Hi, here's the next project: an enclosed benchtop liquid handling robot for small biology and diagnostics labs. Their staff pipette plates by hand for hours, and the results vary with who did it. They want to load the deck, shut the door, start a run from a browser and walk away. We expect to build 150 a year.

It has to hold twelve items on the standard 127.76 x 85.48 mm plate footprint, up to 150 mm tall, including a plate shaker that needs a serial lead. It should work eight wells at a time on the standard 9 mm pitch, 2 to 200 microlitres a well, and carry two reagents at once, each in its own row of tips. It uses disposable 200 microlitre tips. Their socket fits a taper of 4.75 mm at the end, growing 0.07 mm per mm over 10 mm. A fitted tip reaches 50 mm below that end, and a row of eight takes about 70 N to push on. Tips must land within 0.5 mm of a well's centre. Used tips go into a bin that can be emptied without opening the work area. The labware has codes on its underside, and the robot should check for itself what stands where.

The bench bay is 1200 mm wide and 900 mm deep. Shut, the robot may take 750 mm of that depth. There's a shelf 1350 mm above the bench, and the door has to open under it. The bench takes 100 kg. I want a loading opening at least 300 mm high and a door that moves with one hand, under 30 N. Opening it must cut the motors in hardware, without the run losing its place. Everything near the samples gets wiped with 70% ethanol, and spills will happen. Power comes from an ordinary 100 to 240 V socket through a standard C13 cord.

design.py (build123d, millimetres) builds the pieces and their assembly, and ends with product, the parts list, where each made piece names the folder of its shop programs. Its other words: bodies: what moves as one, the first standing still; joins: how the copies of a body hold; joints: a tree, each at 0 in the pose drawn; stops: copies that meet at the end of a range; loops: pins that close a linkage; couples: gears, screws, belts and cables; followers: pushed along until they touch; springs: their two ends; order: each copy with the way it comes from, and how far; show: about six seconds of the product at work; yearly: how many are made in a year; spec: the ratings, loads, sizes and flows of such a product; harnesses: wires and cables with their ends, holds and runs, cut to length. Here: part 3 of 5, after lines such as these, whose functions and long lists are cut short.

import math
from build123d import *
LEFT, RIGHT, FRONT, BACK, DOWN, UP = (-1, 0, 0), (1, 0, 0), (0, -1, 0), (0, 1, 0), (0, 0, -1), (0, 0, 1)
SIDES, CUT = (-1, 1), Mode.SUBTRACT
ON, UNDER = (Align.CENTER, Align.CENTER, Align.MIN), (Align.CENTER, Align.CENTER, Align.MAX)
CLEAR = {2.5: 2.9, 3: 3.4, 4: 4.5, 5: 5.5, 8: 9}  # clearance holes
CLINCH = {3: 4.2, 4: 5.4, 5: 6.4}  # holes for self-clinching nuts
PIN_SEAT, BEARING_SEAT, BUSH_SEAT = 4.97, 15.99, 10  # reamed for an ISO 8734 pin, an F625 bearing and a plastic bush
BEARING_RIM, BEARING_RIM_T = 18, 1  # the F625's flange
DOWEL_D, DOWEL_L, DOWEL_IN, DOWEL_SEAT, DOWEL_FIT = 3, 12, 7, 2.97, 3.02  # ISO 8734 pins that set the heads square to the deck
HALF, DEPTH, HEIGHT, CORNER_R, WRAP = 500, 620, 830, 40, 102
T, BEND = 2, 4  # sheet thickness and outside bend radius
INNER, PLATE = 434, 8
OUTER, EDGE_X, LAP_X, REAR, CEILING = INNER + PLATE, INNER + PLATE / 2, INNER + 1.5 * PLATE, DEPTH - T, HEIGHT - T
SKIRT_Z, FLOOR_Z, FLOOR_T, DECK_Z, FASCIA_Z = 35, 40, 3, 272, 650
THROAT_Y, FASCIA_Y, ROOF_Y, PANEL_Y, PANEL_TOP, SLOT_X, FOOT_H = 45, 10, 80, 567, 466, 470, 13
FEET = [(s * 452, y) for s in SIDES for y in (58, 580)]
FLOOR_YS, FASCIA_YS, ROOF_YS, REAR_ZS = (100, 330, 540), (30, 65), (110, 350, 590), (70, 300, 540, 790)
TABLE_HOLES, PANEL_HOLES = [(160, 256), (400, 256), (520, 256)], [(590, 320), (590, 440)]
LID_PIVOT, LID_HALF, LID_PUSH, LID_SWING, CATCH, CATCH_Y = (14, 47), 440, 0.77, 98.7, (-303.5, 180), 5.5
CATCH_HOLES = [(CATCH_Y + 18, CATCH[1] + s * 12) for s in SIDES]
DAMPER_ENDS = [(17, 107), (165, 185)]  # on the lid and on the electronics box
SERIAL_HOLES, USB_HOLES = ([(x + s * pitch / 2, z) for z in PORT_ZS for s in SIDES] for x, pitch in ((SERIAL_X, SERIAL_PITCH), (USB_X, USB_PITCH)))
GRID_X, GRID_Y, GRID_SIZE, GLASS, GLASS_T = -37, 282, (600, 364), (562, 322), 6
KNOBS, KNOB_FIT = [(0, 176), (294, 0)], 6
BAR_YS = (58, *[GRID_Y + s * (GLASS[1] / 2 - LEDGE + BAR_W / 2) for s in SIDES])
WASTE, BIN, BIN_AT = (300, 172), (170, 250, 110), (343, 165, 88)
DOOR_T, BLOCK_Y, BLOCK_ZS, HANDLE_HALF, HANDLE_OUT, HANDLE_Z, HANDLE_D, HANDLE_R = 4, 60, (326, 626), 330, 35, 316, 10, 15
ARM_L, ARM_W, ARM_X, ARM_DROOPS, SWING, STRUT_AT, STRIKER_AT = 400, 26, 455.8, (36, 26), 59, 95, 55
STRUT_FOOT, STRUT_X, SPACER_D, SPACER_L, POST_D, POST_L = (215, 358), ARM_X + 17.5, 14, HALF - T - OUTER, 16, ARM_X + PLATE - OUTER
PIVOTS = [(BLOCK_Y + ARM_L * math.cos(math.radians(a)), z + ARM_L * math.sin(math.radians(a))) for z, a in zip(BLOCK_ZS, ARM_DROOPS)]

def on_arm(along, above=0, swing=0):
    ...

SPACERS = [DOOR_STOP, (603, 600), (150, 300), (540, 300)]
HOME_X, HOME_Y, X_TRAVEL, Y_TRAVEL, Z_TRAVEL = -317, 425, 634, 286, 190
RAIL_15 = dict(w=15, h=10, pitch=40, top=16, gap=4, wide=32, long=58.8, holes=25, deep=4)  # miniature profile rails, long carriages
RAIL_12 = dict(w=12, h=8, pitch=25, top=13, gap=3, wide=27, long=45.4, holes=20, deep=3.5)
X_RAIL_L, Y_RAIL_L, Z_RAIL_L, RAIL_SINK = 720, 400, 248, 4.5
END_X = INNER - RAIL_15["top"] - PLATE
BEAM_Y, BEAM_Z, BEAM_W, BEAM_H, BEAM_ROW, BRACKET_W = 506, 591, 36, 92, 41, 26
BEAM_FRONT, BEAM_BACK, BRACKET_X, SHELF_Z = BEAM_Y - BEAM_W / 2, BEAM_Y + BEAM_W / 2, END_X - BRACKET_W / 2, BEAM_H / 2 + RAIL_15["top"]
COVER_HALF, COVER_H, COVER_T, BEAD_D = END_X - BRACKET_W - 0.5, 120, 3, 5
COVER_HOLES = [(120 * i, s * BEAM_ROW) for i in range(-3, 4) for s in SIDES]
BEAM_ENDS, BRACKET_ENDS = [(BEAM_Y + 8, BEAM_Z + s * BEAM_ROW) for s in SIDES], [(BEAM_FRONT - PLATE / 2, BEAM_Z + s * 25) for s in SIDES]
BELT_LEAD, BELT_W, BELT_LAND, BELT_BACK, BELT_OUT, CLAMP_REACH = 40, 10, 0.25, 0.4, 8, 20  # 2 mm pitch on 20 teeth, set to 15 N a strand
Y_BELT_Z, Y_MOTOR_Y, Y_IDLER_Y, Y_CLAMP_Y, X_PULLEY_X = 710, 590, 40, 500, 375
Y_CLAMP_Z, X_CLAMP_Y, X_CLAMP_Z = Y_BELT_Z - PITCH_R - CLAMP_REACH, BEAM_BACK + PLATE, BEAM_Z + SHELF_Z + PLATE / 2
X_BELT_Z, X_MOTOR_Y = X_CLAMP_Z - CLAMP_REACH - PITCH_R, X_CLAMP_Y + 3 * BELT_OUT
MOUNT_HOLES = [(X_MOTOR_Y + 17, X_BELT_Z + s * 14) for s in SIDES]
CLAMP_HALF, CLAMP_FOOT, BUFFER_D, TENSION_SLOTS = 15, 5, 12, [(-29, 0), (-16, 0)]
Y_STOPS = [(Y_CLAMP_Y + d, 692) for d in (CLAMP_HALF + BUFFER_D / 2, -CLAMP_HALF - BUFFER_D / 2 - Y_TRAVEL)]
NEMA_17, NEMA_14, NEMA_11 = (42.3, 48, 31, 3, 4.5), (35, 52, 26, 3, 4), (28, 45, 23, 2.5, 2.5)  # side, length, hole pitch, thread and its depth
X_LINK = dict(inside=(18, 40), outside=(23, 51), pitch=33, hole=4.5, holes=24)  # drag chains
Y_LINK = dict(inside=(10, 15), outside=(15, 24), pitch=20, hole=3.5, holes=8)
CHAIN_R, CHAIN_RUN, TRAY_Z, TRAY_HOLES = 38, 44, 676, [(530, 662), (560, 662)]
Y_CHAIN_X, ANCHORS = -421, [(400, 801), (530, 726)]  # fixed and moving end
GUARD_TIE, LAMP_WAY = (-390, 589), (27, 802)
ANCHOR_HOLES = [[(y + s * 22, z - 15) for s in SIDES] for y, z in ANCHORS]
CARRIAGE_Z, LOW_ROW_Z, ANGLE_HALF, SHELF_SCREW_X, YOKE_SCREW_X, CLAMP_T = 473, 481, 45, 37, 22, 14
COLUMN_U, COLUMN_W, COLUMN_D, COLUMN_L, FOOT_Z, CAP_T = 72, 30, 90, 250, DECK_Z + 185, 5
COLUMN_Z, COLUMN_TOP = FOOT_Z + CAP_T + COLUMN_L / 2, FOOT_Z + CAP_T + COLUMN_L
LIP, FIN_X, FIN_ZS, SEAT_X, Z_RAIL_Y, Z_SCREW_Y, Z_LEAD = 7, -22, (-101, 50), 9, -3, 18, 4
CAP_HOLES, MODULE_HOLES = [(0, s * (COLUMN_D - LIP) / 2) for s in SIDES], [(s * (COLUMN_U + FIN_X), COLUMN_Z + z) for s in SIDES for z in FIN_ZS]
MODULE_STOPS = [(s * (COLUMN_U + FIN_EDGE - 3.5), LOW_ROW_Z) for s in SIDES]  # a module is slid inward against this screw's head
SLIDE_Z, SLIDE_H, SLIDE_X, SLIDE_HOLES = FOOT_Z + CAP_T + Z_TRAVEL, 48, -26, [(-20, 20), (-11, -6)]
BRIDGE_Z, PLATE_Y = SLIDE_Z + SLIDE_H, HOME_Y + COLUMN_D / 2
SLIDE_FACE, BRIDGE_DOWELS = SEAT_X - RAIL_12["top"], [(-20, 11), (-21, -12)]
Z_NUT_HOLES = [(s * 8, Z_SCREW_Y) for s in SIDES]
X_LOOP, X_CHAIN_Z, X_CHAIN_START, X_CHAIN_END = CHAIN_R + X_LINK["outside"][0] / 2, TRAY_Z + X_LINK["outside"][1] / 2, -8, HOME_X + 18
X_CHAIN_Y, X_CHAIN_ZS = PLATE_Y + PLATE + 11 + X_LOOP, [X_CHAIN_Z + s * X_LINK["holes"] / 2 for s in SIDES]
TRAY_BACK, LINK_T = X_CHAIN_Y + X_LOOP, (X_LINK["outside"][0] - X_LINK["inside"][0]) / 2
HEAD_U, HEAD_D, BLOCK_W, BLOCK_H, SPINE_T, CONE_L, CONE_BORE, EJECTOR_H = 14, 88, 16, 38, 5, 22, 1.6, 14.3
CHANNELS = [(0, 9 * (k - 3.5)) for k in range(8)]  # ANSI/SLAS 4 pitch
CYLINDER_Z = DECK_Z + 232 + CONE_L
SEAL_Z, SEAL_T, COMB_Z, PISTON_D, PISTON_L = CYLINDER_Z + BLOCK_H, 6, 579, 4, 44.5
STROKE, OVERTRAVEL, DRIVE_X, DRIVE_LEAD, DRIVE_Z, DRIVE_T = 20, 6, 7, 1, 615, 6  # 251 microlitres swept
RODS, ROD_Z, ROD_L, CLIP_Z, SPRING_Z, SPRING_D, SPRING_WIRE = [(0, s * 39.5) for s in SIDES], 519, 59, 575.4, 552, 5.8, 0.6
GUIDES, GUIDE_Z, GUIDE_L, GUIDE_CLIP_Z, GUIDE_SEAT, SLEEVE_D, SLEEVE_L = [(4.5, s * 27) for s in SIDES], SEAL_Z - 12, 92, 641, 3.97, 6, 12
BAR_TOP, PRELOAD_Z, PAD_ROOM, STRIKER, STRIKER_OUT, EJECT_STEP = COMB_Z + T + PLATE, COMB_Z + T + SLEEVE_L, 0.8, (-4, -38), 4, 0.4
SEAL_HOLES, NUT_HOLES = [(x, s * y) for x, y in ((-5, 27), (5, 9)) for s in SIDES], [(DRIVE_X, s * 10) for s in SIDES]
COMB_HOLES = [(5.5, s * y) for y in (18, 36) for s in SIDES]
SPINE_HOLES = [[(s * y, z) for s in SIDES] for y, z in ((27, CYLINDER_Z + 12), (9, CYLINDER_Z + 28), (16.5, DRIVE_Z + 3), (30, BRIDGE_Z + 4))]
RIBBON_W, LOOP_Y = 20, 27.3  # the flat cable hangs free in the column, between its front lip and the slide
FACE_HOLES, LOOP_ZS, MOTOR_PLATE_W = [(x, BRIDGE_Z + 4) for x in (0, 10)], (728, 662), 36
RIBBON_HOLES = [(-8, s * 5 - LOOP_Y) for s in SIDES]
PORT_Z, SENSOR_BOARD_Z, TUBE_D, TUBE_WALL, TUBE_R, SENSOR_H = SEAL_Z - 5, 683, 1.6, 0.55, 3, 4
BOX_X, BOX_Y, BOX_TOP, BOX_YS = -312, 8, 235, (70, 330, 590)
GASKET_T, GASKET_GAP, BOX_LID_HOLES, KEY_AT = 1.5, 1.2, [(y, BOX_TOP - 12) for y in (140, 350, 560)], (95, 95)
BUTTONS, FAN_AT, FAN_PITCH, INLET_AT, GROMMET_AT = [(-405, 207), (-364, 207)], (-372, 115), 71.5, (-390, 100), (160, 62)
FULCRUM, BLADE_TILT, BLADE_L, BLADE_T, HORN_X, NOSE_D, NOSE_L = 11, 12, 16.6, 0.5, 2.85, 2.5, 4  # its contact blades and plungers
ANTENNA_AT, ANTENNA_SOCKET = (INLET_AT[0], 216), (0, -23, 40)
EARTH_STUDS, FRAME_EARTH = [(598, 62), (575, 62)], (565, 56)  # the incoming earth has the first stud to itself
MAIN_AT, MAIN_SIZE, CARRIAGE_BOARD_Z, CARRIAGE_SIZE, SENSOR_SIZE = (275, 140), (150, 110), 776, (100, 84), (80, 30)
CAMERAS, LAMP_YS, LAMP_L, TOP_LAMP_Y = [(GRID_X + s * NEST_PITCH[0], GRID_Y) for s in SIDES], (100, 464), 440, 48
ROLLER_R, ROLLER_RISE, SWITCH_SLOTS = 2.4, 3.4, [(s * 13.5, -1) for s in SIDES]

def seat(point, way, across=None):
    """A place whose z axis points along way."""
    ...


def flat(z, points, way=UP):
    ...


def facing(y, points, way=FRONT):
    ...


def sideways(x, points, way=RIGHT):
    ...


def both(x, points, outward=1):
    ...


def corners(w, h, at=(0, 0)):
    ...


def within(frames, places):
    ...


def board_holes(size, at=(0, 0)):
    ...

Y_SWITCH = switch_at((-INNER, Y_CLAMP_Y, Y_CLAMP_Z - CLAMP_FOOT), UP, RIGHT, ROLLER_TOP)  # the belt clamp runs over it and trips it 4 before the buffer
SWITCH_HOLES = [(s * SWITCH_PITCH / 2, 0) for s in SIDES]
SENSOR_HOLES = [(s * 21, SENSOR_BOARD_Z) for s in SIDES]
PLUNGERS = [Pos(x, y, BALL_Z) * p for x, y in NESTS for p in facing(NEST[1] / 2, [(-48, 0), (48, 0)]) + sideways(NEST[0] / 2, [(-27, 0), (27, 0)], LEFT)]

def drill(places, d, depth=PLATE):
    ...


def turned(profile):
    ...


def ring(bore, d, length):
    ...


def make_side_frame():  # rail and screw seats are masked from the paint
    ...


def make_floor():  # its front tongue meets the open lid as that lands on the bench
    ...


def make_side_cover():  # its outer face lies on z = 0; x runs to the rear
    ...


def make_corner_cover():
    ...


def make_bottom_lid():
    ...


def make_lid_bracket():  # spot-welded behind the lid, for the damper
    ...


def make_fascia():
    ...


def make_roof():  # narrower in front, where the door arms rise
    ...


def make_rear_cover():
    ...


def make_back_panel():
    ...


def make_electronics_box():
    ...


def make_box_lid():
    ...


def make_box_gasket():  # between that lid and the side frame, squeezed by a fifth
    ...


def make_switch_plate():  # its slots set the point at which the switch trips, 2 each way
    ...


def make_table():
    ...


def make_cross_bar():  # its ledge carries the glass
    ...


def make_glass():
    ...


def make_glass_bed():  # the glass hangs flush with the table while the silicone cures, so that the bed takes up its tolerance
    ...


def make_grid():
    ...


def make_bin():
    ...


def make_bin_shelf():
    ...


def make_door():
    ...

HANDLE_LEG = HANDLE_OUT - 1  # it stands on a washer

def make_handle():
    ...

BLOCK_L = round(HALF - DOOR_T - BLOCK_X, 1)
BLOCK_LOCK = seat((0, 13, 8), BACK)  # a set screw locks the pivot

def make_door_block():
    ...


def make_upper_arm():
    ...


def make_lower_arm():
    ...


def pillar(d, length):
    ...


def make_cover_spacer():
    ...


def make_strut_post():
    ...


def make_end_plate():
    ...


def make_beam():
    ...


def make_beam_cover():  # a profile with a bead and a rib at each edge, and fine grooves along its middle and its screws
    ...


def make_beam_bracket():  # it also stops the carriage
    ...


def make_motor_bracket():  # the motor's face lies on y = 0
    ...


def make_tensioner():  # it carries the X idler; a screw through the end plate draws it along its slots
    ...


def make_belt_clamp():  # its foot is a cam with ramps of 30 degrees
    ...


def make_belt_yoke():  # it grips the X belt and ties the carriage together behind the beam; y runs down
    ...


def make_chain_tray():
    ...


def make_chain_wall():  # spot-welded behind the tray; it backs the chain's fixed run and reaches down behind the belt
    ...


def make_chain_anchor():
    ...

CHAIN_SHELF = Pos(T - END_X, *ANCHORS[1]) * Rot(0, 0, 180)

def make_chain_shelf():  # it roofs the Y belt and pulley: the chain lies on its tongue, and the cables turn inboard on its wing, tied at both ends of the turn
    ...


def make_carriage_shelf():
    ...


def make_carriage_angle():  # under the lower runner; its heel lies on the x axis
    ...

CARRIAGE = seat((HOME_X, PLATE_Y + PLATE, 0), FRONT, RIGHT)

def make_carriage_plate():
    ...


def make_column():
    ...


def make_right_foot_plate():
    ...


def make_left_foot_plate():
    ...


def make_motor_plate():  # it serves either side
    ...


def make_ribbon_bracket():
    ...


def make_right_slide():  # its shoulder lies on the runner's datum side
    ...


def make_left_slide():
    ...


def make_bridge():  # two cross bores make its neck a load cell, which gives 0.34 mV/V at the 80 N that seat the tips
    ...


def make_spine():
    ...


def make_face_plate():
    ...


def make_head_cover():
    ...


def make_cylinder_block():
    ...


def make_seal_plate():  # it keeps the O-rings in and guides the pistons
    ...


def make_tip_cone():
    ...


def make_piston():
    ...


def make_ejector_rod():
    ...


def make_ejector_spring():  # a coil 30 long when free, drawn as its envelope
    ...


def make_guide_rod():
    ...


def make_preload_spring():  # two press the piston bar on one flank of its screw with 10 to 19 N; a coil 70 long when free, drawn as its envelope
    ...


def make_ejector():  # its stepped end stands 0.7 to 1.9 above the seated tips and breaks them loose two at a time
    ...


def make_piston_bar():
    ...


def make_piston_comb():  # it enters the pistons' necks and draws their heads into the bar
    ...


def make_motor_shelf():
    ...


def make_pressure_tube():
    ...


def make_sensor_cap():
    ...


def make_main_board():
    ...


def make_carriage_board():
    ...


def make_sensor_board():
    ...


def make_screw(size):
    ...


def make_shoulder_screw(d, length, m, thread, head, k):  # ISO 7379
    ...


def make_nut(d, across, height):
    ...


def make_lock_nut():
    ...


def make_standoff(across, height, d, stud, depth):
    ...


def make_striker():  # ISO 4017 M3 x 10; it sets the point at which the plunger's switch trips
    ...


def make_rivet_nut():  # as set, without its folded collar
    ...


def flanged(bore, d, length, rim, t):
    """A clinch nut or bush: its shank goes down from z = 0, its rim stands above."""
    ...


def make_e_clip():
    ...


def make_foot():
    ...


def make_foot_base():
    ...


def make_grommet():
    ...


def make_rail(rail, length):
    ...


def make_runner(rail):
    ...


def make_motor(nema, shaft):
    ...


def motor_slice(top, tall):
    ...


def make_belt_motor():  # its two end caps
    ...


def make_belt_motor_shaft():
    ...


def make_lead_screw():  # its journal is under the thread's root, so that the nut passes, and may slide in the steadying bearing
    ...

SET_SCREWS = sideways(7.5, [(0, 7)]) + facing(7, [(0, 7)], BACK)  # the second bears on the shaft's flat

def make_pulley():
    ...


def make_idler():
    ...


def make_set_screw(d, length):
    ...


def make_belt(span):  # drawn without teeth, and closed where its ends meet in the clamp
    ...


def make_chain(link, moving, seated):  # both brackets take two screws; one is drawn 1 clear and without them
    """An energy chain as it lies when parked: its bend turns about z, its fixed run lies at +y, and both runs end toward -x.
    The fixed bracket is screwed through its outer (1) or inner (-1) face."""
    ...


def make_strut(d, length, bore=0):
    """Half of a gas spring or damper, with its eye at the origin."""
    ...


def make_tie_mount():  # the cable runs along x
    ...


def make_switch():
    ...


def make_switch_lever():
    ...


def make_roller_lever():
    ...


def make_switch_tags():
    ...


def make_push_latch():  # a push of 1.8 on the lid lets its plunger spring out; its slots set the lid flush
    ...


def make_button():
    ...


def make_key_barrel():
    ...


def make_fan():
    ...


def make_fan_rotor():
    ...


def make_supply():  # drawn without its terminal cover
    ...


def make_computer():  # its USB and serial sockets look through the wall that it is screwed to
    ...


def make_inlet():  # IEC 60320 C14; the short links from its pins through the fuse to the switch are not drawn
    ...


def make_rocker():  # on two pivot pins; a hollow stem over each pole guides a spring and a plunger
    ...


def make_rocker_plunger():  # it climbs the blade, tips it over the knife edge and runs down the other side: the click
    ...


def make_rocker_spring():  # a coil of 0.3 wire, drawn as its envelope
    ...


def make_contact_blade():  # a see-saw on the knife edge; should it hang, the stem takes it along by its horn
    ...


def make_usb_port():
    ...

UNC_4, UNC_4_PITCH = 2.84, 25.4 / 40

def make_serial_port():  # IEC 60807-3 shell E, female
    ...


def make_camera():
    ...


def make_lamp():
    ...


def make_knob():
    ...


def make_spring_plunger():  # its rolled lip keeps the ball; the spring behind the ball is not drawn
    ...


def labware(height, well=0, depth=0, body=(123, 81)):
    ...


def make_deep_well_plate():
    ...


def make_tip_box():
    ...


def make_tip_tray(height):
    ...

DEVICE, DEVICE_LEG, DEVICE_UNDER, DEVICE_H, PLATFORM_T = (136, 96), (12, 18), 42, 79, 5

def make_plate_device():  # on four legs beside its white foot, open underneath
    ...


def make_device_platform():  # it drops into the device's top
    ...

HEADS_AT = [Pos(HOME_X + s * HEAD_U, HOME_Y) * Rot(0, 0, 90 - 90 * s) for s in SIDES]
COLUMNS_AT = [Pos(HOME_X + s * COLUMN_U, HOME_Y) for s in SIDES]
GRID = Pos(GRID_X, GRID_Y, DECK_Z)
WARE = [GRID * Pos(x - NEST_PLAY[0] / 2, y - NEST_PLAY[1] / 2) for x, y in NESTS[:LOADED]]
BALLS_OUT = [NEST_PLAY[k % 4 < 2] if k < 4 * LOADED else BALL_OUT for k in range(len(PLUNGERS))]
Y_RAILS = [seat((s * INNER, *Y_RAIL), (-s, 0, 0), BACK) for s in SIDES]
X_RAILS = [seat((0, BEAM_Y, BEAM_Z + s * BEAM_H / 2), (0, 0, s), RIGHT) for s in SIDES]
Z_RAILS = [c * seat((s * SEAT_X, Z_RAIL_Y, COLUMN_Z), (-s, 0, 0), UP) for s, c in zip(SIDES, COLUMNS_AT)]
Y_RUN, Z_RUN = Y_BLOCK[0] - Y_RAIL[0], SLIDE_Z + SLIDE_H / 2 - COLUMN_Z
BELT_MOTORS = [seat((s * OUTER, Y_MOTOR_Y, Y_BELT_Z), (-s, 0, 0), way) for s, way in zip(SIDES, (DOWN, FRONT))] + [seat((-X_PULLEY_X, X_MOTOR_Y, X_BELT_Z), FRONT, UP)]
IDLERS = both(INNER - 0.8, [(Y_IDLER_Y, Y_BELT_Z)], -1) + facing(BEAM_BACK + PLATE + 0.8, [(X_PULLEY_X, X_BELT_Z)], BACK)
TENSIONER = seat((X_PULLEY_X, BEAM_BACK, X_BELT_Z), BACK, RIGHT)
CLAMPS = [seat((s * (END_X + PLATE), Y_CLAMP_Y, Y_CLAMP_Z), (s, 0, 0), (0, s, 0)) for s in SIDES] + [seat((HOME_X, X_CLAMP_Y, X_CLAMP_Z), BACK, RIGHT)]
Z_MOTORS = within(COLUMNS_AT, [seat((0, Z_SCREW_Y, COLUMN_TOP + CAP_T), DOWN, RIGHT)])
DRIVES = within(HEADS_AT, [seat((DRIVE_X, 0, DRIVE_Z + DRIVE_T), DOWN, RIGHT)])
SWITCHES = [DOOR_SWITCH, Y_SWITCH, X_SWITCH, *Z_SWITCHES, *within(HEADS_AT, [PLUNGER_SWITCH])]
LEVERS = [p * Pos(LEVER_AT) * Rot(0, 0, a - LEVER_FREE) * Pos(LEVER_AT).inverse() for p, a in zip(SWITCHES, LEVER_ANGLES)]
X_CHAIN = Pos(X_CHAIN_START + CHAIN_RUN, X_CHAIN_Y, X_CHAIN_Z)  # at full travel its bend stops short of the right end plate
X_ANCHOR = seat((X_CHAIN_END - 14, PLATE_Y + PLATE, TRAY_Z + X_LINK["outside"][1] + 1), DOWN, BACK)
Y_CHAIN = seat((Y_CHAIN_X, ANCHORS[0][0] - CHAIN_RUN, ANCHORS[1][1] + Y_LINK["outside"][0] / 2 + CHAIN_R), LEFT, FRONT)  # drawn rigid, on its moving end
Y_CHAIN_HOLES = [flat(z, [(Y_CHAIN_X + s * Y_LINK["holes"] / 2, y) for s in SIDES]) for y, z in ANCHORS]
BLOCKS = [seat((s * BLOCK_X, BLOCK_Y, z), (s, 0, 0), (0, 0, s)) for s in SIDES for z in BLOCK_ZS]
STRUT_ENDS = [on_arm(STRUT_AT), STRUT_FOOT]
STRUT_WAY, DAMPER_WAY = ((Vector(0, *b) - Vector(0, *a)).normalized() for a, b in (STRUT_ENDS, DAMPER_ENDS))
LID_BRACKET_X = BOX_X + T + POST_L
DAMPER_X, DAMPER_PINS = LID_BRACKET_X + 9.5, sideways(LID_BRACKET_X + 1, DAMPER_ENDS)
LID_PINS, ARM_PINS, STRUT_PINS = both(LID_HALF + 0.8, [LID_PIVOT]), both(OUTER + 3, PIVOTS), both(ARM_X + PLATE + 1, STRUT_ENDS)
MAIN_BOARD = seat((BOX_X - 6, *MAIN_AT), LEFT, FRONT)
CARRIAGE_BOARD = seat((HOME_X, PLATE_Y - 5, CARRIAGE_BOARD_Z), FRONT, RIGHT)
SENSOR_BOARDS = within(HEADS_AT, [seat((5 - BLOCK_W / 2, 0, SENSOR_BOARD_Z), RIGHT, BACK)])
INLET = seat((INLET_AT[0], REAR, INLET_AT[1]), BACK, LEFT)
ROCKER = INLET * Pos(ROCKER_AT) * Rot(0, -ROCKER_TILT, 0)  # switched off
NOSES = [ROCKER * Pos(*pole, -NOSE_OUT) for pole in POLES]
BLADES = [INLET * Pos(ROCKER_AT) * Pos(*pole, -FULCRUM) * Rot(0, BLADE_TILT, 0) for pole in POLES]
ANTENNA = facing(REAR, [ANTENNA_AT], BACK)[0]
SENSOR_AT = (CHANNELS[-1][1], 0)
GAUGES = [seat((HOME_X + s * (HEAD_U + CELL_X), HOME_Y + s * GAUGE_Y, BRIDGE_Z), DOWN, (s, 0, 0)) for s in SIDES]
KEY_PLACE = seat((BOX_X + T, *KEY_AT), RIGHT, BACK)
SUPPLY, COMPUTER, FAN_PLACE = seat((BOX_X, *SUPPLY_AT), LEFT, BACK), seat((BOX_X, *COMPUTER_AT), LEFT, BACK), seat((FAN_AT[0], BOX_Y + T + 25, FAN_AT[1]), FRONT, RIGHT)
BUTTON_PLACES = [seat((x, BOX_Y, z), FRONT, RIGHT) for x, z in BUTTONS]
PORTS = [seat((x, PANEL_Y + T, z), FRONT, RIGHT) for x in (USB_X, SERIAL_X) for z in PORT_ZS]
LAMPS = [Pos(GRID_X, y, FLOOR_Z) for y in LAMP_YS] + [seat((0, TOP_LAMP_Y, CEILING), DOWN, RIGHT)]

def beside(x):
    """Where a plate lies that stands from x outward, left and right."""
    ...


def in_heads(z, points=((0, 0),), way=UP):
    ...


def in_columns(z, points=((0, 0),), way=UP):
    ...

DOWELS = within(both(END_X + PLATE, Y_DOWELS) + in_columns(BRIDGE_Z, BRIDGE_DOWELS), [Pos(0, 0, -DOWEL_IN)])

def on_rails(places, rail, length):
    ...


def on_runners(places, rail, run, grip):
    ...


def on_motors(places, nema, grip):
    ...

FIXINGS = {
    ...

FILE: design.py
    "fascia": ("ISO7380 M4x10", flat(HEIGHT, [(s * EDGE_X, y) for s in SIDES for y in FASCIA_YS])),
    "top lamp": ("ISO7380 M3x8", flat(HEIGHT, [(s * 200, TOP_LAMP_Y) for s in SIDES])),
    "roof": ("ISO7380 M4x10", flat(HEIGHT, [(s * EDGE_X, y) for s in SIDES for y in ROOF_YS])),
    "rear": ("ISO7380 M4x10", facing(DEPTH, [(s * EDGE_X, z) for s in SIDES for z in REAR_ZS], BACK)),
    "sides": ("ISO7380 M5x16", both(INNER, SPACERS, -1)),
    "posts": ("ISO7380 M5x16", both(INNER, [STRUT_FOOT], -1)),
    "door": ("ISO7380 M4x12", within(BLOCKS, flat(BLOCK_L + DOOR_T + 0.8, [(s * 11, 0) for s in SIDES]))),
    "handle": ("ISO7380 M5x12", facing(DOOR_T + 1, [(s * HANDLE_HALF, HANDLE_Z) for s in SIDES], BACK)),
    "y rails": ("ISO4762 M3x12", on_rails(Y_RAILS, RAIL_15, Y_RAIL_L)),
    "x rails": ("ISO4762 M3x12", on_rails(X_RAILS, RAIL_15, X_RAIL_L)),
    "z rails": ("ISO4762 M3x8", on_rails(Z_RAILS, RAIL_12, Z_RAIL_L)),
    "y runners": ("ISO4762 M3x12", on_runners(Y_RAILS, RAIL_15, Y_RUN, PLATE + 0.5)),
    "x runners": ("ISO4762 M3x12", on_runners(X_RAILS, RAIL_15, HOME_X, PLATE + 0.5)),
    "z runners": ("ISO4762 M3x25", on_runners(Z_RAILS, RAIL_12, Z_RUN, SLIDE_FACE - SLIDE_X)),
    "y motors": ("ISO4762 M3x12", on_motors(BELT_MOTORS[:2], NEMA_17, PLATE + 0.5)),
    "x motor": ("ISO7380 M3x6", on_motors(BELT_MOTORS[2:], NEMA_17, 3)),
    "z motors": ("ISO10642 M3x8", on_motors(Z_MOTORS, NEMA_14, CAP_T)),
    "drives": ("ISO4762 M2.5x8", on_motors(DRIVES, NEMA_11, DRIVE_T)),
    "y clamps": ("ISO4762 M3x16", within(CLAMPS[:2], flat(10, [(s * 9, 0) for s in SIDES]))),
    "x clamp": ("ISO4762 M3x16", within(CLAMPS[2:], flat(10, [(s * 9, 0) for s in SIDES]))),
    "beam": ("ISO4762 M5x20", both(END_X + PLATE, BEAM_ENDS)),
    "bracket ends": ("ISO4762 M4x16", both(END_X + PLATE, BRACKET_ENDS)),
    "brackets": ("ISO10642 M4x16", facing(BEAM_FRONT - PLATE, corners(2 * BRACKET_X, 2 * BEAM_ROW, (0, BEAM_Z)))),
    "beam cover": ("ISO7380 M3x8", facing(BEAM_FRONT - COVER_T, [(x, BEAM_Z + z) for x, z in COVER_HOLES])),
    "motor bracket": ("ISO4762 M4x16", sideways(-END_X - PLATE, MOUNT_HOLES, LEFT)),
    "tensioner": ("ISO4762 M4x16", within([TENSIONER], flat(PLATE + 0.8, TENSION_SLOTS))),
    "tension screw": ("ISO4762 M4x25", sideways(END_X + PLATE, [(BEAM_BACK + PLATE / 2, X_BELT_Z)])),
    "tray": ("ISO7380 M4x12", both(END_X + PLATE, TRAY_HOLES)),
    "fixed anchor": ("ISO7380 M4x10", sideways(T - INNER, ANCHOR_HOLES[0])),
    "moving anchor": ("ISO7380 M4x10", sideways(T - END_X, ANCHOR_HOLES[1])),
    "carriage anchor": ("ISO7380 M4x10", within([X_ANCHOR], sideways(T, [(s * 22, -15) for s in SIDES]))),
    "x chain": ("ISO7380 M4x12", facing(TRAY_BACK - LINK_T, [(X_CHAIN_START, z) for z in X_CHAIN_ZS])),
    "y chain": ("ISO7380 M3x6", within(Y_CHAIN_HOLES[1], [Pos(0, 0, 2.5)])),
    "shelves": ("ISO4762 M4x12", facing(PLATE_Y + 4.5, corners(2 * SHELF_SCREW_X, 2 * SHELF_Z + PLATE, (HOME_X, BEAM_Z)))),
    "yoke": ("ISO10642 M4x30", facing(X_CLAMP_Y - PLATE, [(HOME_X + s * YOKE_SCREW_X, LOW_ROW_Z) for s in SIDES])),
    "module stops": ("ISO4762 M4x8", facing(PLATE_Y, [(HOME_X + x, z) for x, z in MODULE_STOPS])),
    "ribbon brackets": ("ISO7380 M3x6", in_columns(COLUMN_TOP + CAP_T + T, RIBBON_HOLES)),
    "carriage board": ("ISO4762 M3x12", within([CARRIAGE_BOARD], flat(1.6, board_holes(CARRIAGE_SIZE)))),
    "frame switch plates": ("ISO7380 M3x8", within(SWITCHES[:2], flat(0, SWITCH_SLOTS))),
    "carriage switch plates": ("ISO7380 M3x8", within(SWITCHES[2:5], flat(0, SWITCH_SLOTS))),
    "frame switches": ("ISO4762 M2x8", within(SWITCHES[:2], flat(6.4, SWITCH_HOLES))),
    "carriage switches": ("ISO4762 M2x8", within(SWITCHES[2:5], flat(6.4, SWITCH_HOLES))),
    "head switches": ("ISO4762 M2x10", within(SWITCHES[5:], flat(6.4, SWITCH_HOLES))),
    "modules": ("ISO4762 M4x16", facing(PLATE_Y - LIP, [(HOME_X + x, z) for x, z in MODULE_HOLES])),
    "foot plates": ("ISO10642 M3x12", in_columns(FOOT_Z, CAP_HOLES, DOWN)),
    "motor plates": ("ISO4762 M3x12", in_columns(COLUMN_TOP + CAP_T, CAP_HOLES)),
    "z nuts": ("ISO4762 M3x10", in_columns(BRIDGE_Z + 3.5, Z_NUT_HOLES)),
    "bridges": ("ISO4762 M4x16", in_columns(BRIDGE_Z + PLATE, SLIDE_HOLES)),
    "spines": ("ISO10642 M3x12", within(HEADS_AT, sideways(-BLOCK_W / 2 - SPINE_T, sum(SPINE_HOLES, []), LEFT))),
    "seal plates": ("ISO4762 M3x12", in_heads(SEAL_Z + SEAL_T, SEAL_HOLES)),
    "combs": ("ISO7380 M3x6", in_heads(COMB_Z, COMB_HOLES, DOWN)),
    "drive nuts": ("ISO4762 M3x8", in_heads(BAR_TOP + 3, NUT_HOLES)),
    "ejectors": ("ISO4762 M2.5x8", in_heads(ROD_Z - 3, RODS, DOWN)),
    "sensor boards": ("ISO4762 M3x10", within(HEADS_AT, sideways(6.6 - BLOCK_W / 2, SENSOR_HOLES))),
    "head covers": ("ISO7380 M3x6", within(HEADS_AT, sideways(DRIVE_X + 16, SPINE_HOLES[2]))),
    "face plates": ("ISO7380 M3x8", facing(HOME_Y - HEAD_D / 2 - 3, [(HOME_X + s * (HEAD_U + x), z) for s in SIDES for x, z in FACE_HOLES])),
}
WASHERS = {"ISO7089 M3": (3.2, 7, 0.5), "ISO7089 M4": (4.3, 9, 0.8), "ISO7089 M5": (5.3, 10, 1), "NYLON M4": (4.3, 9, 0.8), "NYLON M8": (8.4, 16, 1.6),
           "ISO7093 M5": (5.3, 15, 1), "DIN7349 M6": (6.4, 17, 3), "DIN6798 M4": (4.3, 8, 0.5)}
FIXINGS |= {f"{job} washers": (size, within(places or FIXINGS[job][1], [Pos(0, 0, -WASHERS[size][2])])) for job, size, *places in (  # under heads and shoulders
    ("y runners", "ISO7089 M3"), ("x runners", "ISO7089 M3"), ("y motors", "ISO7089 M3"), ("latch", "ISO7089 M3"), ("door", "NYLON M4"), ("handle", "ISO7093 M5"),
    ("handle feet", "ISO7093 M5", *facing(-1, [(s * HANDLE_HALF, HANDLE_Z) for s in SIDES])), ("blocks", "NYLON M8", *within(BLOCKS, flat(-1.6, [(0, 0)], DOWN))),
    ("lid pins", "ISO7089 M4", *LID_PINS), ("arm pins", "DIN7349 M6", *ARM_PINS), ("strut heads", "ISO7089 M5", *STRUT_PINS[::2]), ("strut feet", "ISO7089 M5", *STRUT_PINS[1::2]),
    ("y idlers", "ISO7089 M4", *IDLERS[:2]), ("x idler", "ISO7089 M4", IDLERS[2]), ("tensioner", "ISO7089 M4"), ("earth", "DIN6798 M4"),
    ("damper head", "ISO7089 M5", DAMPER_PINS[0]), ("damper foot", "ISO7089 M5", DAMPER_PINS[1]))}
LOCK_NUTS = [p for places, grip in ((FIXINGS["fan"][1], 6), (LID_PINS, 2.8), (FIXINGS["x chain"][1], LINK_T + T)) for p in within(places, flat(-grip, [(0, 0)], DOWN))]
LOCK_NUTS += sideways(BOX_X - 4, EARTH_STUDS, LEFT) + within(FIXINGS["yoke"][1], flat(-PLATE - CLAMP_T, [(0, 0)], DOWN))
INNER_NUTS = sideways(GASKET_GAP + T - INNER, BOX_LID_HOLES) + sideways(3 - END_X, MOUNT_HOLES)
FIXING_NAMES = {"ISO4762": "Cap screw", "ISO7380": "Button screw", "ISO10642": "Countersunk screw",
                "ISO7089": "Washer", "NYLON": "Nylon washer", "ISO7093": "Wide washer", "DIN7349": "Thick washer", "DIN6798": "Toothed washer"}


def at(places, piece):
    return [p * piece for p in places]


def fixings(size):
    return at([p for kind, places in FIXINGS.values() if kind == size for p in places], ring(*WASHERS[size]) if size in WASHERS else make_screw(size))


def drilled_nut(bore, barrel, length, outline, t, pitch):
    with BuildPart() as p:
        with BuildSketch():
            SlotOverall(*outline, rotation=90)
        extrude(amount=t)
        Cylinder(barrel / 2, length, align=UNDER)
        Hole(bore / 2)
        drill(flat(t, [(0, s * pitch) for s in SIDES]), CLEAR[3], t)
    return p.part


TIES = {  # where the wiring is held
    "supply": seat((BOX_X - 30, 440, 144), LEFT, BACK), "panel": seat((BOX_X, 120, 165), LEFT, BACK),
    "anchor": seat((Y_CHAIN_X, ANCHORS[0][0] + 18, ANCHORS[0][1]), UP, FRONT),
    "floor 1": seat((-265, 235, FLOOR_Z), UP, BACK), "floor 2": seat((-275, 420, FLOOR_Z), UP, BACK),
    **{f"floor {k}": seat((x, 520, FLOOR_Z), UP, RIGHT) for k, x in enumerate((-180, 80, 340), 3)},
    **{f"right {k}": seat((OUTER, 570, z), RIGHT, UP) for k, z in enumerate((230, 420, 610), 1)},
    **{f"left {k}": seat((-OUTER, 480, z), LEFT, UP) for k, z in enumerate((280, 450, 620, 750), 1)},
    **{f"top {k}": seat((-OUTER, y, 820), LEFT, BACK) for k, y in enumerate((385, 240, 95), 1)},
    **{f"tray {k}": seat((x, X_CHAIN_Y + CHAIN_R, TRAY_Z), UP, RIGHT) for k, x in enumerate((-280, -155, X_CHAIN_START - 30), 1)},
    **{f"rear {k}": seat((x, PANEL_Y + T, 290), BACK, RIGHT) for k, x in enumerate((170, -110), 1)},
    **{f"camera {k}": seat((x, 390, FLOOR_Z), UP, BACK) for k, (x, y) in enumerate(CAMERAS, 1)}, "fascia": seat((-385, FASCIA_Y + T, LAMP_WAY[1]), BACK, RIGHT)}

if __name__ == "__main__":
    assembly = Compound(children=[
        make_floor(),  # Floor-1
        *at(beside(INNER), make_side_frame()),  # Side frame
        *at([seat((s * HALF, 0, (SKIRT_Z + HEIGHT) / 2), (-s, 0, 0), BACK) for s in SIDES], make_side_cover()),  # Side cover
        *at(both(HALF - T, SPACERS, -1), turned([(0, 0), (3.25, 0), (3.25, 1), (2.5, 1), (2.5, 12), (0, 12)])),  # Cover stud
        *at(both(OUTER, SPACERS), make_cover_spacer()),  # Cover spacer
        *at([Pos(0, 0, (SKIRT_Z + DECK_Z - T) / 2) * Rot(0, 90 - 90 * s, 0) for s in SIDES], make_corner_cover()),  # Corner cover
        make_bottom_lid(),  # Bottom lid-1
        Pos(LID_BRACKET_X, 0, DAMPER_ENDS[0][1]) * make_lid_bracket(),  # Lid bracket-1
        seat((DAMPER_X, *DAMPER_ENDS[1]), -DAMPER_WAY, RIGHT) * make_strut(15, 146, 6.1),  # Damper tube-1
        seat((DAMPER_X, *DAMPER_ENDS[0]), DAMPER_WAY, RIGHT) * make_strut(6, 140),  # Damper rod-1
        *at(sideways(BOX_X, CATCH_HOLES, LEFT) + within(sum(Y_CHAIN_HOLES, []), flat(-T, [(0, 0)], DOWN)), flanged(3, CLINCH[3], 0.9, 6.3, 1.5)),  # Clinch nut M3

        *at(within(FIXINGS["box"][1], flat(-T - FLOOR_T, [(0, 0)], DOWN)) + both(INNER - T, TABLE_HOLES, -1) + INNER_NUTS + both(END_X - T, TRAY_HOLES, -1), flanged(4, CLINCH[4], 0.9, 7.9, 2)),  # Clinch nut M4
        *at(LOCK_NUTS, make_lock_nut()),  # Lock nut
        *at(LID_PINS, make_shoulder_screw(5, 6, 4, 8, 9, 4)),  # Lid pivot
        facing(T, [CATCH], BACK)[0] * Cylinder(7.5, 1, align=ON),  # Strike-1
        make_push_latch(),  # Push latch-1
        facing(T + 1, [CATCH], BACK)[0] * Cylinder(3.25, 28, align=ON),  # Push latch plunger-1
        make_fascia(),  # Fascia-1
        make_roof(),  # Roof-1
        make_rear_cover(),  # Rear cover-1
        make_back_panel(),  # Back panel-1
        *at(flat(FOOT_H, FEET), make_foot()),  # Levelling foot
        *at(flat(FOOT_H, FEET), make_foot_base()),  # Foot base
        *at([seat((x, y, FLOOR_Z - FLOOR_T), DOWN, RIGHT) for x, y in FEET], make_rivet_nut()),  # Rivet nut
        *at(flat(FLOOR_Z - FLOOR_T - 1.5, FEET, DOWN), make_nut(8, 13, 4)),  # Foot nut
        make_table(),  # Table-1
        *at([Pos(0, y, DECK_Z - T) * Rot(0, 0, 180 * (y > GRID_Y)) for y in BAR_YS], make_cross_bar()),  # Cross bar
        GRID * Pos(0, 0, -GLASS_T) * make_glass(),  # Glass-1
        GRID * Pos(0, 0, -GLASS_T) * make_glass_bed(),  # Glass bed-1
        GRID * make_grid(),  # Grid-1
        *at(within([GRID], PLUNGERS), make_spring_plunger()),  # Spring plunger
        *at([GRID * p * Pos(0, 0, out - 1.5) for p, out in zip(PLUNGERS, BALLS_OUT)], Sphere(1.5)),  # Spring plunger ball
        *at(within([GRID], flat(-T, KNOBS, DOWN)) + sideways(LID_BRACKET_X - T, DAMPER_ENDS[:1], LEFT), flanged(5, CLINCH[5], 0.9, 8.7, 2)),  # Clinch nut M5
        *at(within([GRID], flat(PLATE, KNOBS)), make_knob()),  # Grid knob
        make_bin_shelf(),  # Bin shelf-1
        Pos(BIN_AT) * make_bin(),  # Bin-1
        make_door(),  # Door-1
        Pos(0, HANDLE_LEG - HANDLE_OUT, HANDLE_Z) * make_handle(),  # Handle-1
        *at(BLOCKS, make_door_block()),  # Door block
        *at(within(BLOCKS, [BLOCK_LOCK]), make_set_screw(4, 10)),  # Block set screw
        *at(within(beside(ARM_X), [Pos(*PIVOTS[0]) * Rot(0, 0, 180 + ARM_DROOPS[0])]), make_lower_arm()),  # Lower arm
        *at(within(beside(ARM_X), [Pos(*PIVOTS[1]) * Rot(0, 0, 180 + ARM_DROOPS[1])]), make_upper_arm()),  # Upper arm
        *at(both(ARM_X, PIVOTS, -1) + both(ARM_X + PLATE, [(BLOCK_Y, z) for z in BLOCK_ZS]), flanged(8.04, BUSH_SEAT + 0.04, 9, 15, 1)),  # Arm bush
        *at(ARM_PINS, ring(8.2, 16, 9.5)),  # Arm spacer
        *at(ARM_PINS, make_shoulder_screw(8, 20, 6, 11, 13, 5.5)),  # Arm pivot
        *at(within(BLOCKS, [Rot(180, 0, 0)]), make_shoulder_screw(8, 12, 6, 11, 13, 5.5)),  # Door pivot
        *at(both(OUTER, [STRUT_FOOT]) + sideways(BOX_X + T, DAMPER_ENDS[1:]), make_strut_post()),  # Strut post
        *at(STRUT_PINS + DAMPER_PINS, ring(6.4, 12, 5.3)),  # Strut spacer
        *at(STRUT_PINS + DAMPER_PINS, make_shoulder_screw(6, 12, 5, 9.5, 10, 4.5)),  # Strut pivot
        *at([seat((s * STRUT_X, *STRUT_ENDS[0]), STRUT_WAY, RIGHT) for s in SIDES], make_strut(15, 146, 6.1)),  # Gas spring tube
        *at([seat((s * STRUT_X, *STRUT_FOOT), -STRUT_WAY, RIGHT) for s in SIDES], make_strut(6, 140)),  # Gas spring rod
        *at(both(OUTER, Y_STOPS, -1) + sideways(-OUTER - 21, [on_arm(STRIKER_AT)]), Cylinder(2.5, 20, align=ON)),  # Stop pin
        *at(both(INNER, Y_STOPS, -1), ring(4.8, BUFFER_D, 12)),  # Buffer
        *at(DOWELS, Cylinder(DOWEL_D / 2, DOWEL_L, align=ON)),  # Dowel
        *at(Y_RAILS, make_rail(RAIL_15, Y_RAIL_L)),  # Y rail
        *at(within(Y_RAILS, [Pos(Y_RUN, 0)]), make_runner(RAIL_15)),  # Y runner
        *at(X_RAILS, make_rail(RAIL_15, X_RAIL_L)),  # X rail
        *at(within(X_RAILS, [Pos(HOME_X, 0)]), make_runner(RAIL_15)),  # X runner
        *at(BELT_MOTORS, make_belt_motor()),  # Belt motor
        *at(BELT_MOTORS, motor_slice(-8, 31)),  # Belt motor stator
        *at(BELT_MOTORS, make_belt_motor_shaft()),  # Belt motor shaft
        *at(BELT_MOTORS, make_pulley()),  # Pulley
        *at(within(BELT_MOTORS, SET_SCREWS), make_set_screw(3, 5)),  # Set screw
        *at(IDLERS, make_idler()),  # Idler
        *at(IDLERS, make_shoulder_screw(5, 14, 4, 8, 9, 4)),  # Idler axle
        *at([seat((s * (INNER - BELT_OUT), (Y_MOTOR_Y + Y_IDLER_Y) / 2, Y_BELT_Z), RIGHT, BACK) for s in SIDES], make_belt(Y_MOTOR_Y - Y_IDLER_Y)),  # Y belt
        seat((0, X_CLAMP_Y + BELT_OUT, X_BELT_Z), BACK, RIGHT) * make_belt(2 * X_PULLEY_X),  # X belt-1
        *at(CLAMPS[:2], make_belt_clamp()),  # Belt clamp
        CLAMPS[2] * make_belt_yoke(),  # Belt yoke-1
        *at(beside(END_X), make_end_plate()),  # End plate
        Pos(0, BEAM_Y, BEAM_Z) * make_beam(),  # Beam-1
        seat((0, BEAM_FRONT, BEAM_Z), FRONT, RIGHT) * make_beam_cover(),  # Beam cover-1
        *at([seat((s * BRACKET_X, BEAM_FRONT, BEAM_Z), FRONT, (s, 0, 0)) for s in SIDES], make_beam_bracket()),  # Beam bracket
        Pos(-X_PULLEY_X, X_MOTOR_Y, X_BELT_Z) * make_motor_bracket(),  # Motor bracket-1
        TENSIONER * make_tensioner(),  # Tensioner-1
        make_chain_tray(),  # Chain tray-1
        make_chain_wall(),  # Chain wall-1
        *at([Pos(-INNER, *ANCHORS[0]), X_ANCHOR], make_chain_anchor()),  # Chain anchor
        CHAIN_SHELF * make_chain_shelf(),  # Chain shelf-1
        *at(facing(PLATE_Y + PLATE, [(X_CHAIN_END, z) for z in X_CHAIN_ZS], BACK), make_standoff(7, 10, 4, 6, 6)),  # Chain post
        X_CHAIN * make_chain(X_LINK, X_CHAIN_START + CHAIN_RUN - X_CHAIN_END, 1),  # X drag chain-1
        Y_CHAIN * make_chain(Y_LINK, CHAIN_RUN + ANCHORS[1][0] - ANCHORS[0][0], -1),  # Y drag chain-1
        Pos(HOME_X, BEAM_Y, BEAM_Z + SHELF_Z) * make_carriage_shelf(),  # Carriage shelf-1
        Pos(HOME_X, X_CLAMP_Y, BEAM_Z - SHELF_Z) * make_carriage_angle(),  # Carriage angle-1
        CARRIAGE * make_carriage_plate(),  # Carriage plate-1
        *at([c * Pos(0, 0, COLUMN_Z) * Rot(0, 90 - 90 * s, 0) for s, c in zip(SIDES, COLUMNS_AT)], make_column()),  # Column
        in_columns(FOOT_Z)[0] * make_left_foot_plate(),  # Left foot plate-1
        in_columns(FOOT_Z)[1] * make_right_foot_plate(),  # Right foot plate-1
        *at(in_columns(FOOT_Z + CAP_T - BEARING_RIM_T, [(0, Z_SCREW_Y)]), flanged(5, 16, 4, BEARING_RIM, BEARING_RIM_T)),  # Bearing
        *at(in_columns(COLUMN_TOP), make_motor_plate()),  # Motor plate
        *at([c * Pos(0, -LOOP_Y, COLUMN_TOP + CAP_T) * Rot(0, 0, 90 - 90 * s) for s, c in zip(SIDES, COLUMNS_AT)], make_ribbon_bracket()),  # Ribbon bracket
        *at(Z_RAILS, make_rail(RAIL_12, Z_RAIL_L)),  # Z rail
        *at(within(Z_RAILS, [Pos(Z_RUN, 0)]), make_runner(RAIL_12)),  # Z runner
        *at(Z_MOTORS, make_motor(NEMA_14, 8)),  # Z motor
        *at(Z_MOTORS, make_lead_screw()),  # Z lead screw
        *at(in_columns(BRIDGE_Z, [(0, Z_SCREW_Y)]), Rot(0, 0, 90) * drilled_nut(8, 10.2, 11.5, (22, 13), 3.5, 8)),  # Z nut
        in_columns(SLIDE_Z)[0] * make_left_slide(),  # Left slide-1
        in_columns(SLIDE_Z)[1] * make_right_slide(),  # Right slide-1
        *at([Pos(HOME_X + s * HEAD_U, HOME_Y, BRIDGE_Z + PLATE / 2) * Rot(0, 90 - 90 * s, 0) for s in SIDES], make_bridge()),  # Bridge
        *at(GAUGES, Box(11, 8, 1.2, align=ON)),  # Strain gauge
        *at(within(HEADS_AT, [Plane.YZ.offset(-BLOCK_W / 2 - SPINE_T).location]), make_spine()),  # Spine
        *at([seat((HOME_X + s * HEAD_U, HOME_Y - HEAD_D / 2 - 3 * (s < 0), 0), (0, -s, 0), (s, 0, 0)) for s in SIDES], make_face_plate()),  # Face plate
        *at(HEADS_AT, make_head_cover()),  # Head cover
        *at(in_heads(CYLINDER_Z), make_cylinder_block()),  # Cylinder block
        *at(in_heads(SEAL_Z), make_seal_plate()),  # Seal plate
        *at(in_heads(SEAL_Z - 0.8, CHANNELS), Torus(2.7, 0.75)),  # Piston O-ring
        *at(in_heads(CYLINDER_Z + 0.75, CHANNELS), Torus(2.45, 0.5)),  # Cone O-ring
        *at(in_heads(CYLINDER_Z - CONE_L + 5.05, CHANNELS), Torus(2.15, 0.5)),  # Tip O-ring
        *at(in_heads(CYLINDER_Z - CONE_L, CHANNELS), make_tip_cone()),  # Tip cone
        *at(in_heads(COMB_Z + T + 3 - PISTON_L, CHANNELS), make_piston()),  # Piston
        *at(in_heads(COMB_Z), make_piston_comb()),  # Piston comb
        *at(in_heads(COMB_Z + T), make_piston_bar()),  # Piston bar
        *at(in_heads(COMB_Z + T + 3 + PAD_ROOM / 2, CHANNELS), Torus(1.5, 0.5)),  # Pad O-ring
        *at(in_heads(GUIDE_Z, GUIDES), make_guide_rod()),  # Guide rod
        *at(in_heads(COMB_Z + T, GUIDES), ring(4, SLEEVE_D + 0.03, SLEEVE_L)),  # Guide bush
        *at(in_heads(PRELOAD_Z, GUIDES), make_preload_spring()),  # Preload spring
        *at(in_heads(BAR_TOP + STRIKER_OUT, [STRIKER]), make_striker()),  # Striker screw
        *at(in_heads(BAR_TOP, [STRIKER]), make_nut(3, 5.5, 2.4)),  # Striker nut
        *at(in_heads(DRIVE_Z, [(DRIVE_X, 0)]), make_motor_shelf()),  # Motor shelf
        *at(DRIVES, make_motor(NEMA_11, 5)),  # Plunger motor
        *at(DRIVES, turned([(0, -19.9), (2.5, -19.9), (2.5, 48), (0, 48)])),  # Plunger lead screw
        *at(in_heads(BAR_TOP, [(DRIVE_X, 0)]), drilled_nut(5, 7, 8, (27, 9), 3, 10)),  # Plunger nut
        *at(in_heads(CYLINDER_Z), make_ejector()),  # Ejector
        *at(in_heads(ROD_Z, RODS), make_ejector_rod()),  # Ejector rod
        *at(in_heads(SPRING_Z, RODS), make_ejector_spring()),  # Ejector spring
        *at(in_heads(CLIP_Z, RODS) + in_heads(GUIDE_CLIP_Z, GUIDES), make_e_clip()),  # E-clip
        *at(in_heads(PORT_Z, CHANNELS[-1:]), make_pressure_tube()),  # Pressure tube
        *at(SENSOR_BOARDS, make_sensor_board()),  # Sensor board
        *at(within(SENSOR_BOARDS, flat(1.6, [SENSOR_AT])), Box(7.5, 7.5, SENSOR_H, align=ON) + Cylinder(1.6, 9.7, align=ON)),  # Pressure sensor
        *at(within(SENSOR_BOARDS, flat(1.6 + SENSOR_H, [SENSOR_AT])), make_sensor_cap()),  # Sensor cap
        *at(within(SENSOR_BOARDS, flat(2.25 + SENSOR_H, [SENSOR_AT])), Torus(2, 0.5)),  # Sensor O-ring
        CARRIAGE_BOARD * make_carriage_board(),  # Carriage board-1
        *at(within(FIXINGS["sensor boards"][1] + FIXINGS["carriage board"][1], [Pos(0, 0, -6.6)]), ring(3.2, 6, 5)),  # Board spacer
        *at(SWITCHES[:1] + SWITCHES[2:], make_switch()),  # Microswitch
        Y_SWITCH * make_switch(),  # Roller switch-1
        *at(LEVERS[:1] + LEVERS[2:], make_switch_lever()),  # Microswitch lever
        LEVERS[1] * make_roller_lever(),  # Roller switch lever-1
        *at(SWITCHES[:5], make_switch_plate()),  # Switch plate
        *at(SWITCHES[:1] + SWITCHES[2:], make_switch_tags()),  # Microswitch tags
        Y_SWITCH * make_switch_tags(),  # Roller switch tags-1
        make_electronics_box(),  # Electronics box-1
        make_box_lid(),  # Box lid-1
        Plane.YZ.offset(GASKET_GAP - GASKET_T - INNER).location * make_box_gasket(),  # Box gasket-1
        MAIN_BOARD * make_main_board(),  # Main board-1
        *at(sideways(BOX_X + T, board_holes(MAIN_SIZE, MAIN_AT) + [MAIN_AT], LEFT), ring(3, CLINCH[3], 8)),  # Standoff
        SUPPLY * make_supply(),  # Power supply-1
        COMPUTER * make_computer(),  # Computer-1
        ANTENNA * turned([(0, -10), (4, -10), (4, 0), (15, 0), (15, 3), (12, 6), (0, 6)]),  # Antenna-1
        facing(REAR - T, [ANTENNA_AT])[0] * make_nut(8, 13, 4),  # Antenna nut-1
        INLET * make_inlet(),  # Mains inlet-1
        ROCKER * make_rocker(),  # Mains rocker-1
        *at(NOSES, make_rocker_plunger()),  # Rocker plunger
        *at(within(NOSES, [Pos(0, 0, NOSE_L)]), make_rocker_spring()),  # Rocker spring
        *at(BLADES, make_contact_blade()),  # Contact blade
        *at(sideways(BOX_X + T, EARTH_STUDS, LEFT), Cylinder(2, 12, align=ON)),  # Earth stud
        *at(sideways(BOX_X, EARTH_STUDS, LEFT), make_nut(4, 7, 3.2)),  # Nut M4
        seat((BOX_X, *GROMMET_AT), LEFT) * make_grommet(),  # Grommet-1
        FAN_PLACE * make_fan(),  # Fan-1
        FAN_PLACE * make_fan_rotor(),  # Fan rotor-1
        BUTTON_PLACES[0] * make_button(),  # Start switch-1
        BUTTON_PLACES[1] * make_button(),  # Stop switch-1
        facing(BOX_Y + 3, BUTTONS)[0] * turned(pillar(17, 5.5)),  # Start button-1
        facing(BOX_Y + 3, BUTTONS)[1] * turned(pillar(17, 5.5)),  # Stop button-1
        KEY_PLACE * make_button(),  # Override switch-1
        KEY_PLACE * Pos(0, 0, -6) * make_key_barrel(),  # Override barrel-1
        *at(facing(BOX_Y + T, BUTTONS, BACK) + sideways(BOX_X, [KEY_AT], LEFT), make_nut(22, 25, 3)),  # Panel nut
        *at(PORTS[2:], make_serial_port()),  # Serial port
        *at(facing(PANEL_Y, SERIAL_HOLES), make_standoff(4.75, 4, UNC_4, 6.5, 3.5)),  # Jack post
        *at(PORTS[:2], make_usb_port()),  # USB port
        *at(flat(FLOOR_Z, CAMERAS), make_camera()),  # Camera
        *at(LAMPS, make_lamp()),  # LED lamp
        *at(TIES.values(), make_tie_mount()),  # Tie mount
        WARE[0] * make_deep_well_plate(),  # Deep well plate-1
        *at([WARE[1], WARE[2], WARE[4]], make_tip_box()),  # Tip box
        WARE[1] * Pos(0, 0, 84) * make_tip_tray(14),  # Green tip tray-1
        WARE[2] * Pos(0, 0, 84) * make_tip_tray(14),  # Yellow tip tray-1
        WARE[4] * Pos(0, 0, 84) * make_tip_tray(6),  # White tip tray-1
        WARE[3] * make_plate_device(),  # Plate device-1
        WARE[3] * labware(16, body=(DEVICE[0] - 2 * DEVICE_LEG[0], 81)),  # Device foot-1
        WARE[3] * Pos(0, 0, DEVICE_H) * make_device_platform(),  # Device platform-1
        WARE[3] * Pos(0, 0, DEVICE_H + PLATFORM_T) * labware(14.35, 6.8, 11),  # Microplate-1
        *fixings("ISO10642 M3x8"),  # Countersunk screw M3x8
        *fixings("ISO10642 M3x12"),  # Countersunk screw M3x12
        *fixings("ISO10642 M4x16"),  # Countersunk screw M4x16
        *fixings("ISO10642 M4x30"),  # Countersunk screw M4x30
        *fixings("ISO4762 M2x8"),  # Cap screw M2x8
        *fixings("ISO4762 M2x10"),  # Cap screw M2x10
        *fixings("ISO4762 M2.5x8"),  # Cap screw M2.5x8
        *fixings("ISO4762 M3x8"),  # Cap screw M3x8
        *fixings("ISO4762 M3x10"),  # Cap screw M3x10
        *fixings("ISO4762 M3x12"),  # Cap screw M3x12
        *fixings("ISO4762 M3x16"),  # Cap screw M3x16
        *fixings("ISO4762 M3x25"),  # Cap screw M3x25
        *fixings("ISO4762 M4x8"),  # Cap screw M4x8
        *fixings("ISO4762 M4x12"),  # Cap screw M4x12
        *fixings("ISO4762 M4x16"),  # Cap screw M4x16
        *fixings("ISO4762 M4x25"),  # Cap screw M4x25
        *fixings("ISO4762 M5x20"),  # Cap screw M5x20
        *fixings("ISO7380 M3x4"),  # Button screw M3x4
        *fixings("ISO7380 M3x6"),  # Button screw M3x6
        *fixings("ISO7380 M3x8"),  # Button screw M3x8
        *fixings("ISO7380 M4x8"),  # Button screw M4x8
        *fixings("ISO7380 M4x10"),  # Button screw M4x10
        *fixings("ISO7380 M4x12"),  # Button screw M4x12
        *fixings("ISO7380 M5x12"),  # Button screw M5x12
        *fixings("ISO7380 M5x16"),  # Button screw M5x16
        *fixings("ISO7089 M3"),  # Washer M3
        *fixings("ISO7089 M4"),  # Washer M4
        *fixings("ISO7089 M5"),  # Washer M5
        *fixings("NYLON M4"),  # Nylon washer M4
        *fixings("NYLON M8"),  # Nylon washer M8
        *fixings("ISO7093 M5"),  # Wide washer M5
        *fixings("DIN7349 M6"),  # Thick washer M6
        *fixings("DIN6798 M4"),  # Toothed washer M4
    ])


# ---- The product

def copies(name, count=2, first=1):
    return [f"{name}-{k}" for k in range(first, first + count)]


def nth(k, *names):
    return [f"{n}-{k}" for n in names]


def half(names, k):
    """The left (1) or right (2) half of a list of copies."""
    return names[(k - 1) * len(names) // 2:k * len(names) // 2]


def fixing_name(size):
    return f"{FIXING_NAMES[size.split()[0]]} {size.split()[1]}"


def with_washers(jobs):
    return [j for job in jobs for j in (f"{job} washers", job) if j in FIXINGS]

def screwed(*jobs, side=0, only=False):
    """The screws and washers of these fixings by name, each with its place."""
    found = {}
    for job in jobs if only else with_washers(jobs):
        size = FIXINGS[job][0]
        alike = [(j, p) for j, (kind, places) in FIXINGS.items() if kind == size for p in places]
        mine = [(f"{fixing_name(size)}-{k}", p) for k, (j, p) in enumerate(alike, 1) if j == job]
        found.update(half(mine, side) if side else mine)
    return found


def axis_of(place):
    return tuple(round(v, 6) + 0 for v in Plane(place).z_dir)


def put(names, way, travel=60, **more):
    return {"put": [names] if isinstance(names, str) else names, "from": way, "travel": travel, **more}
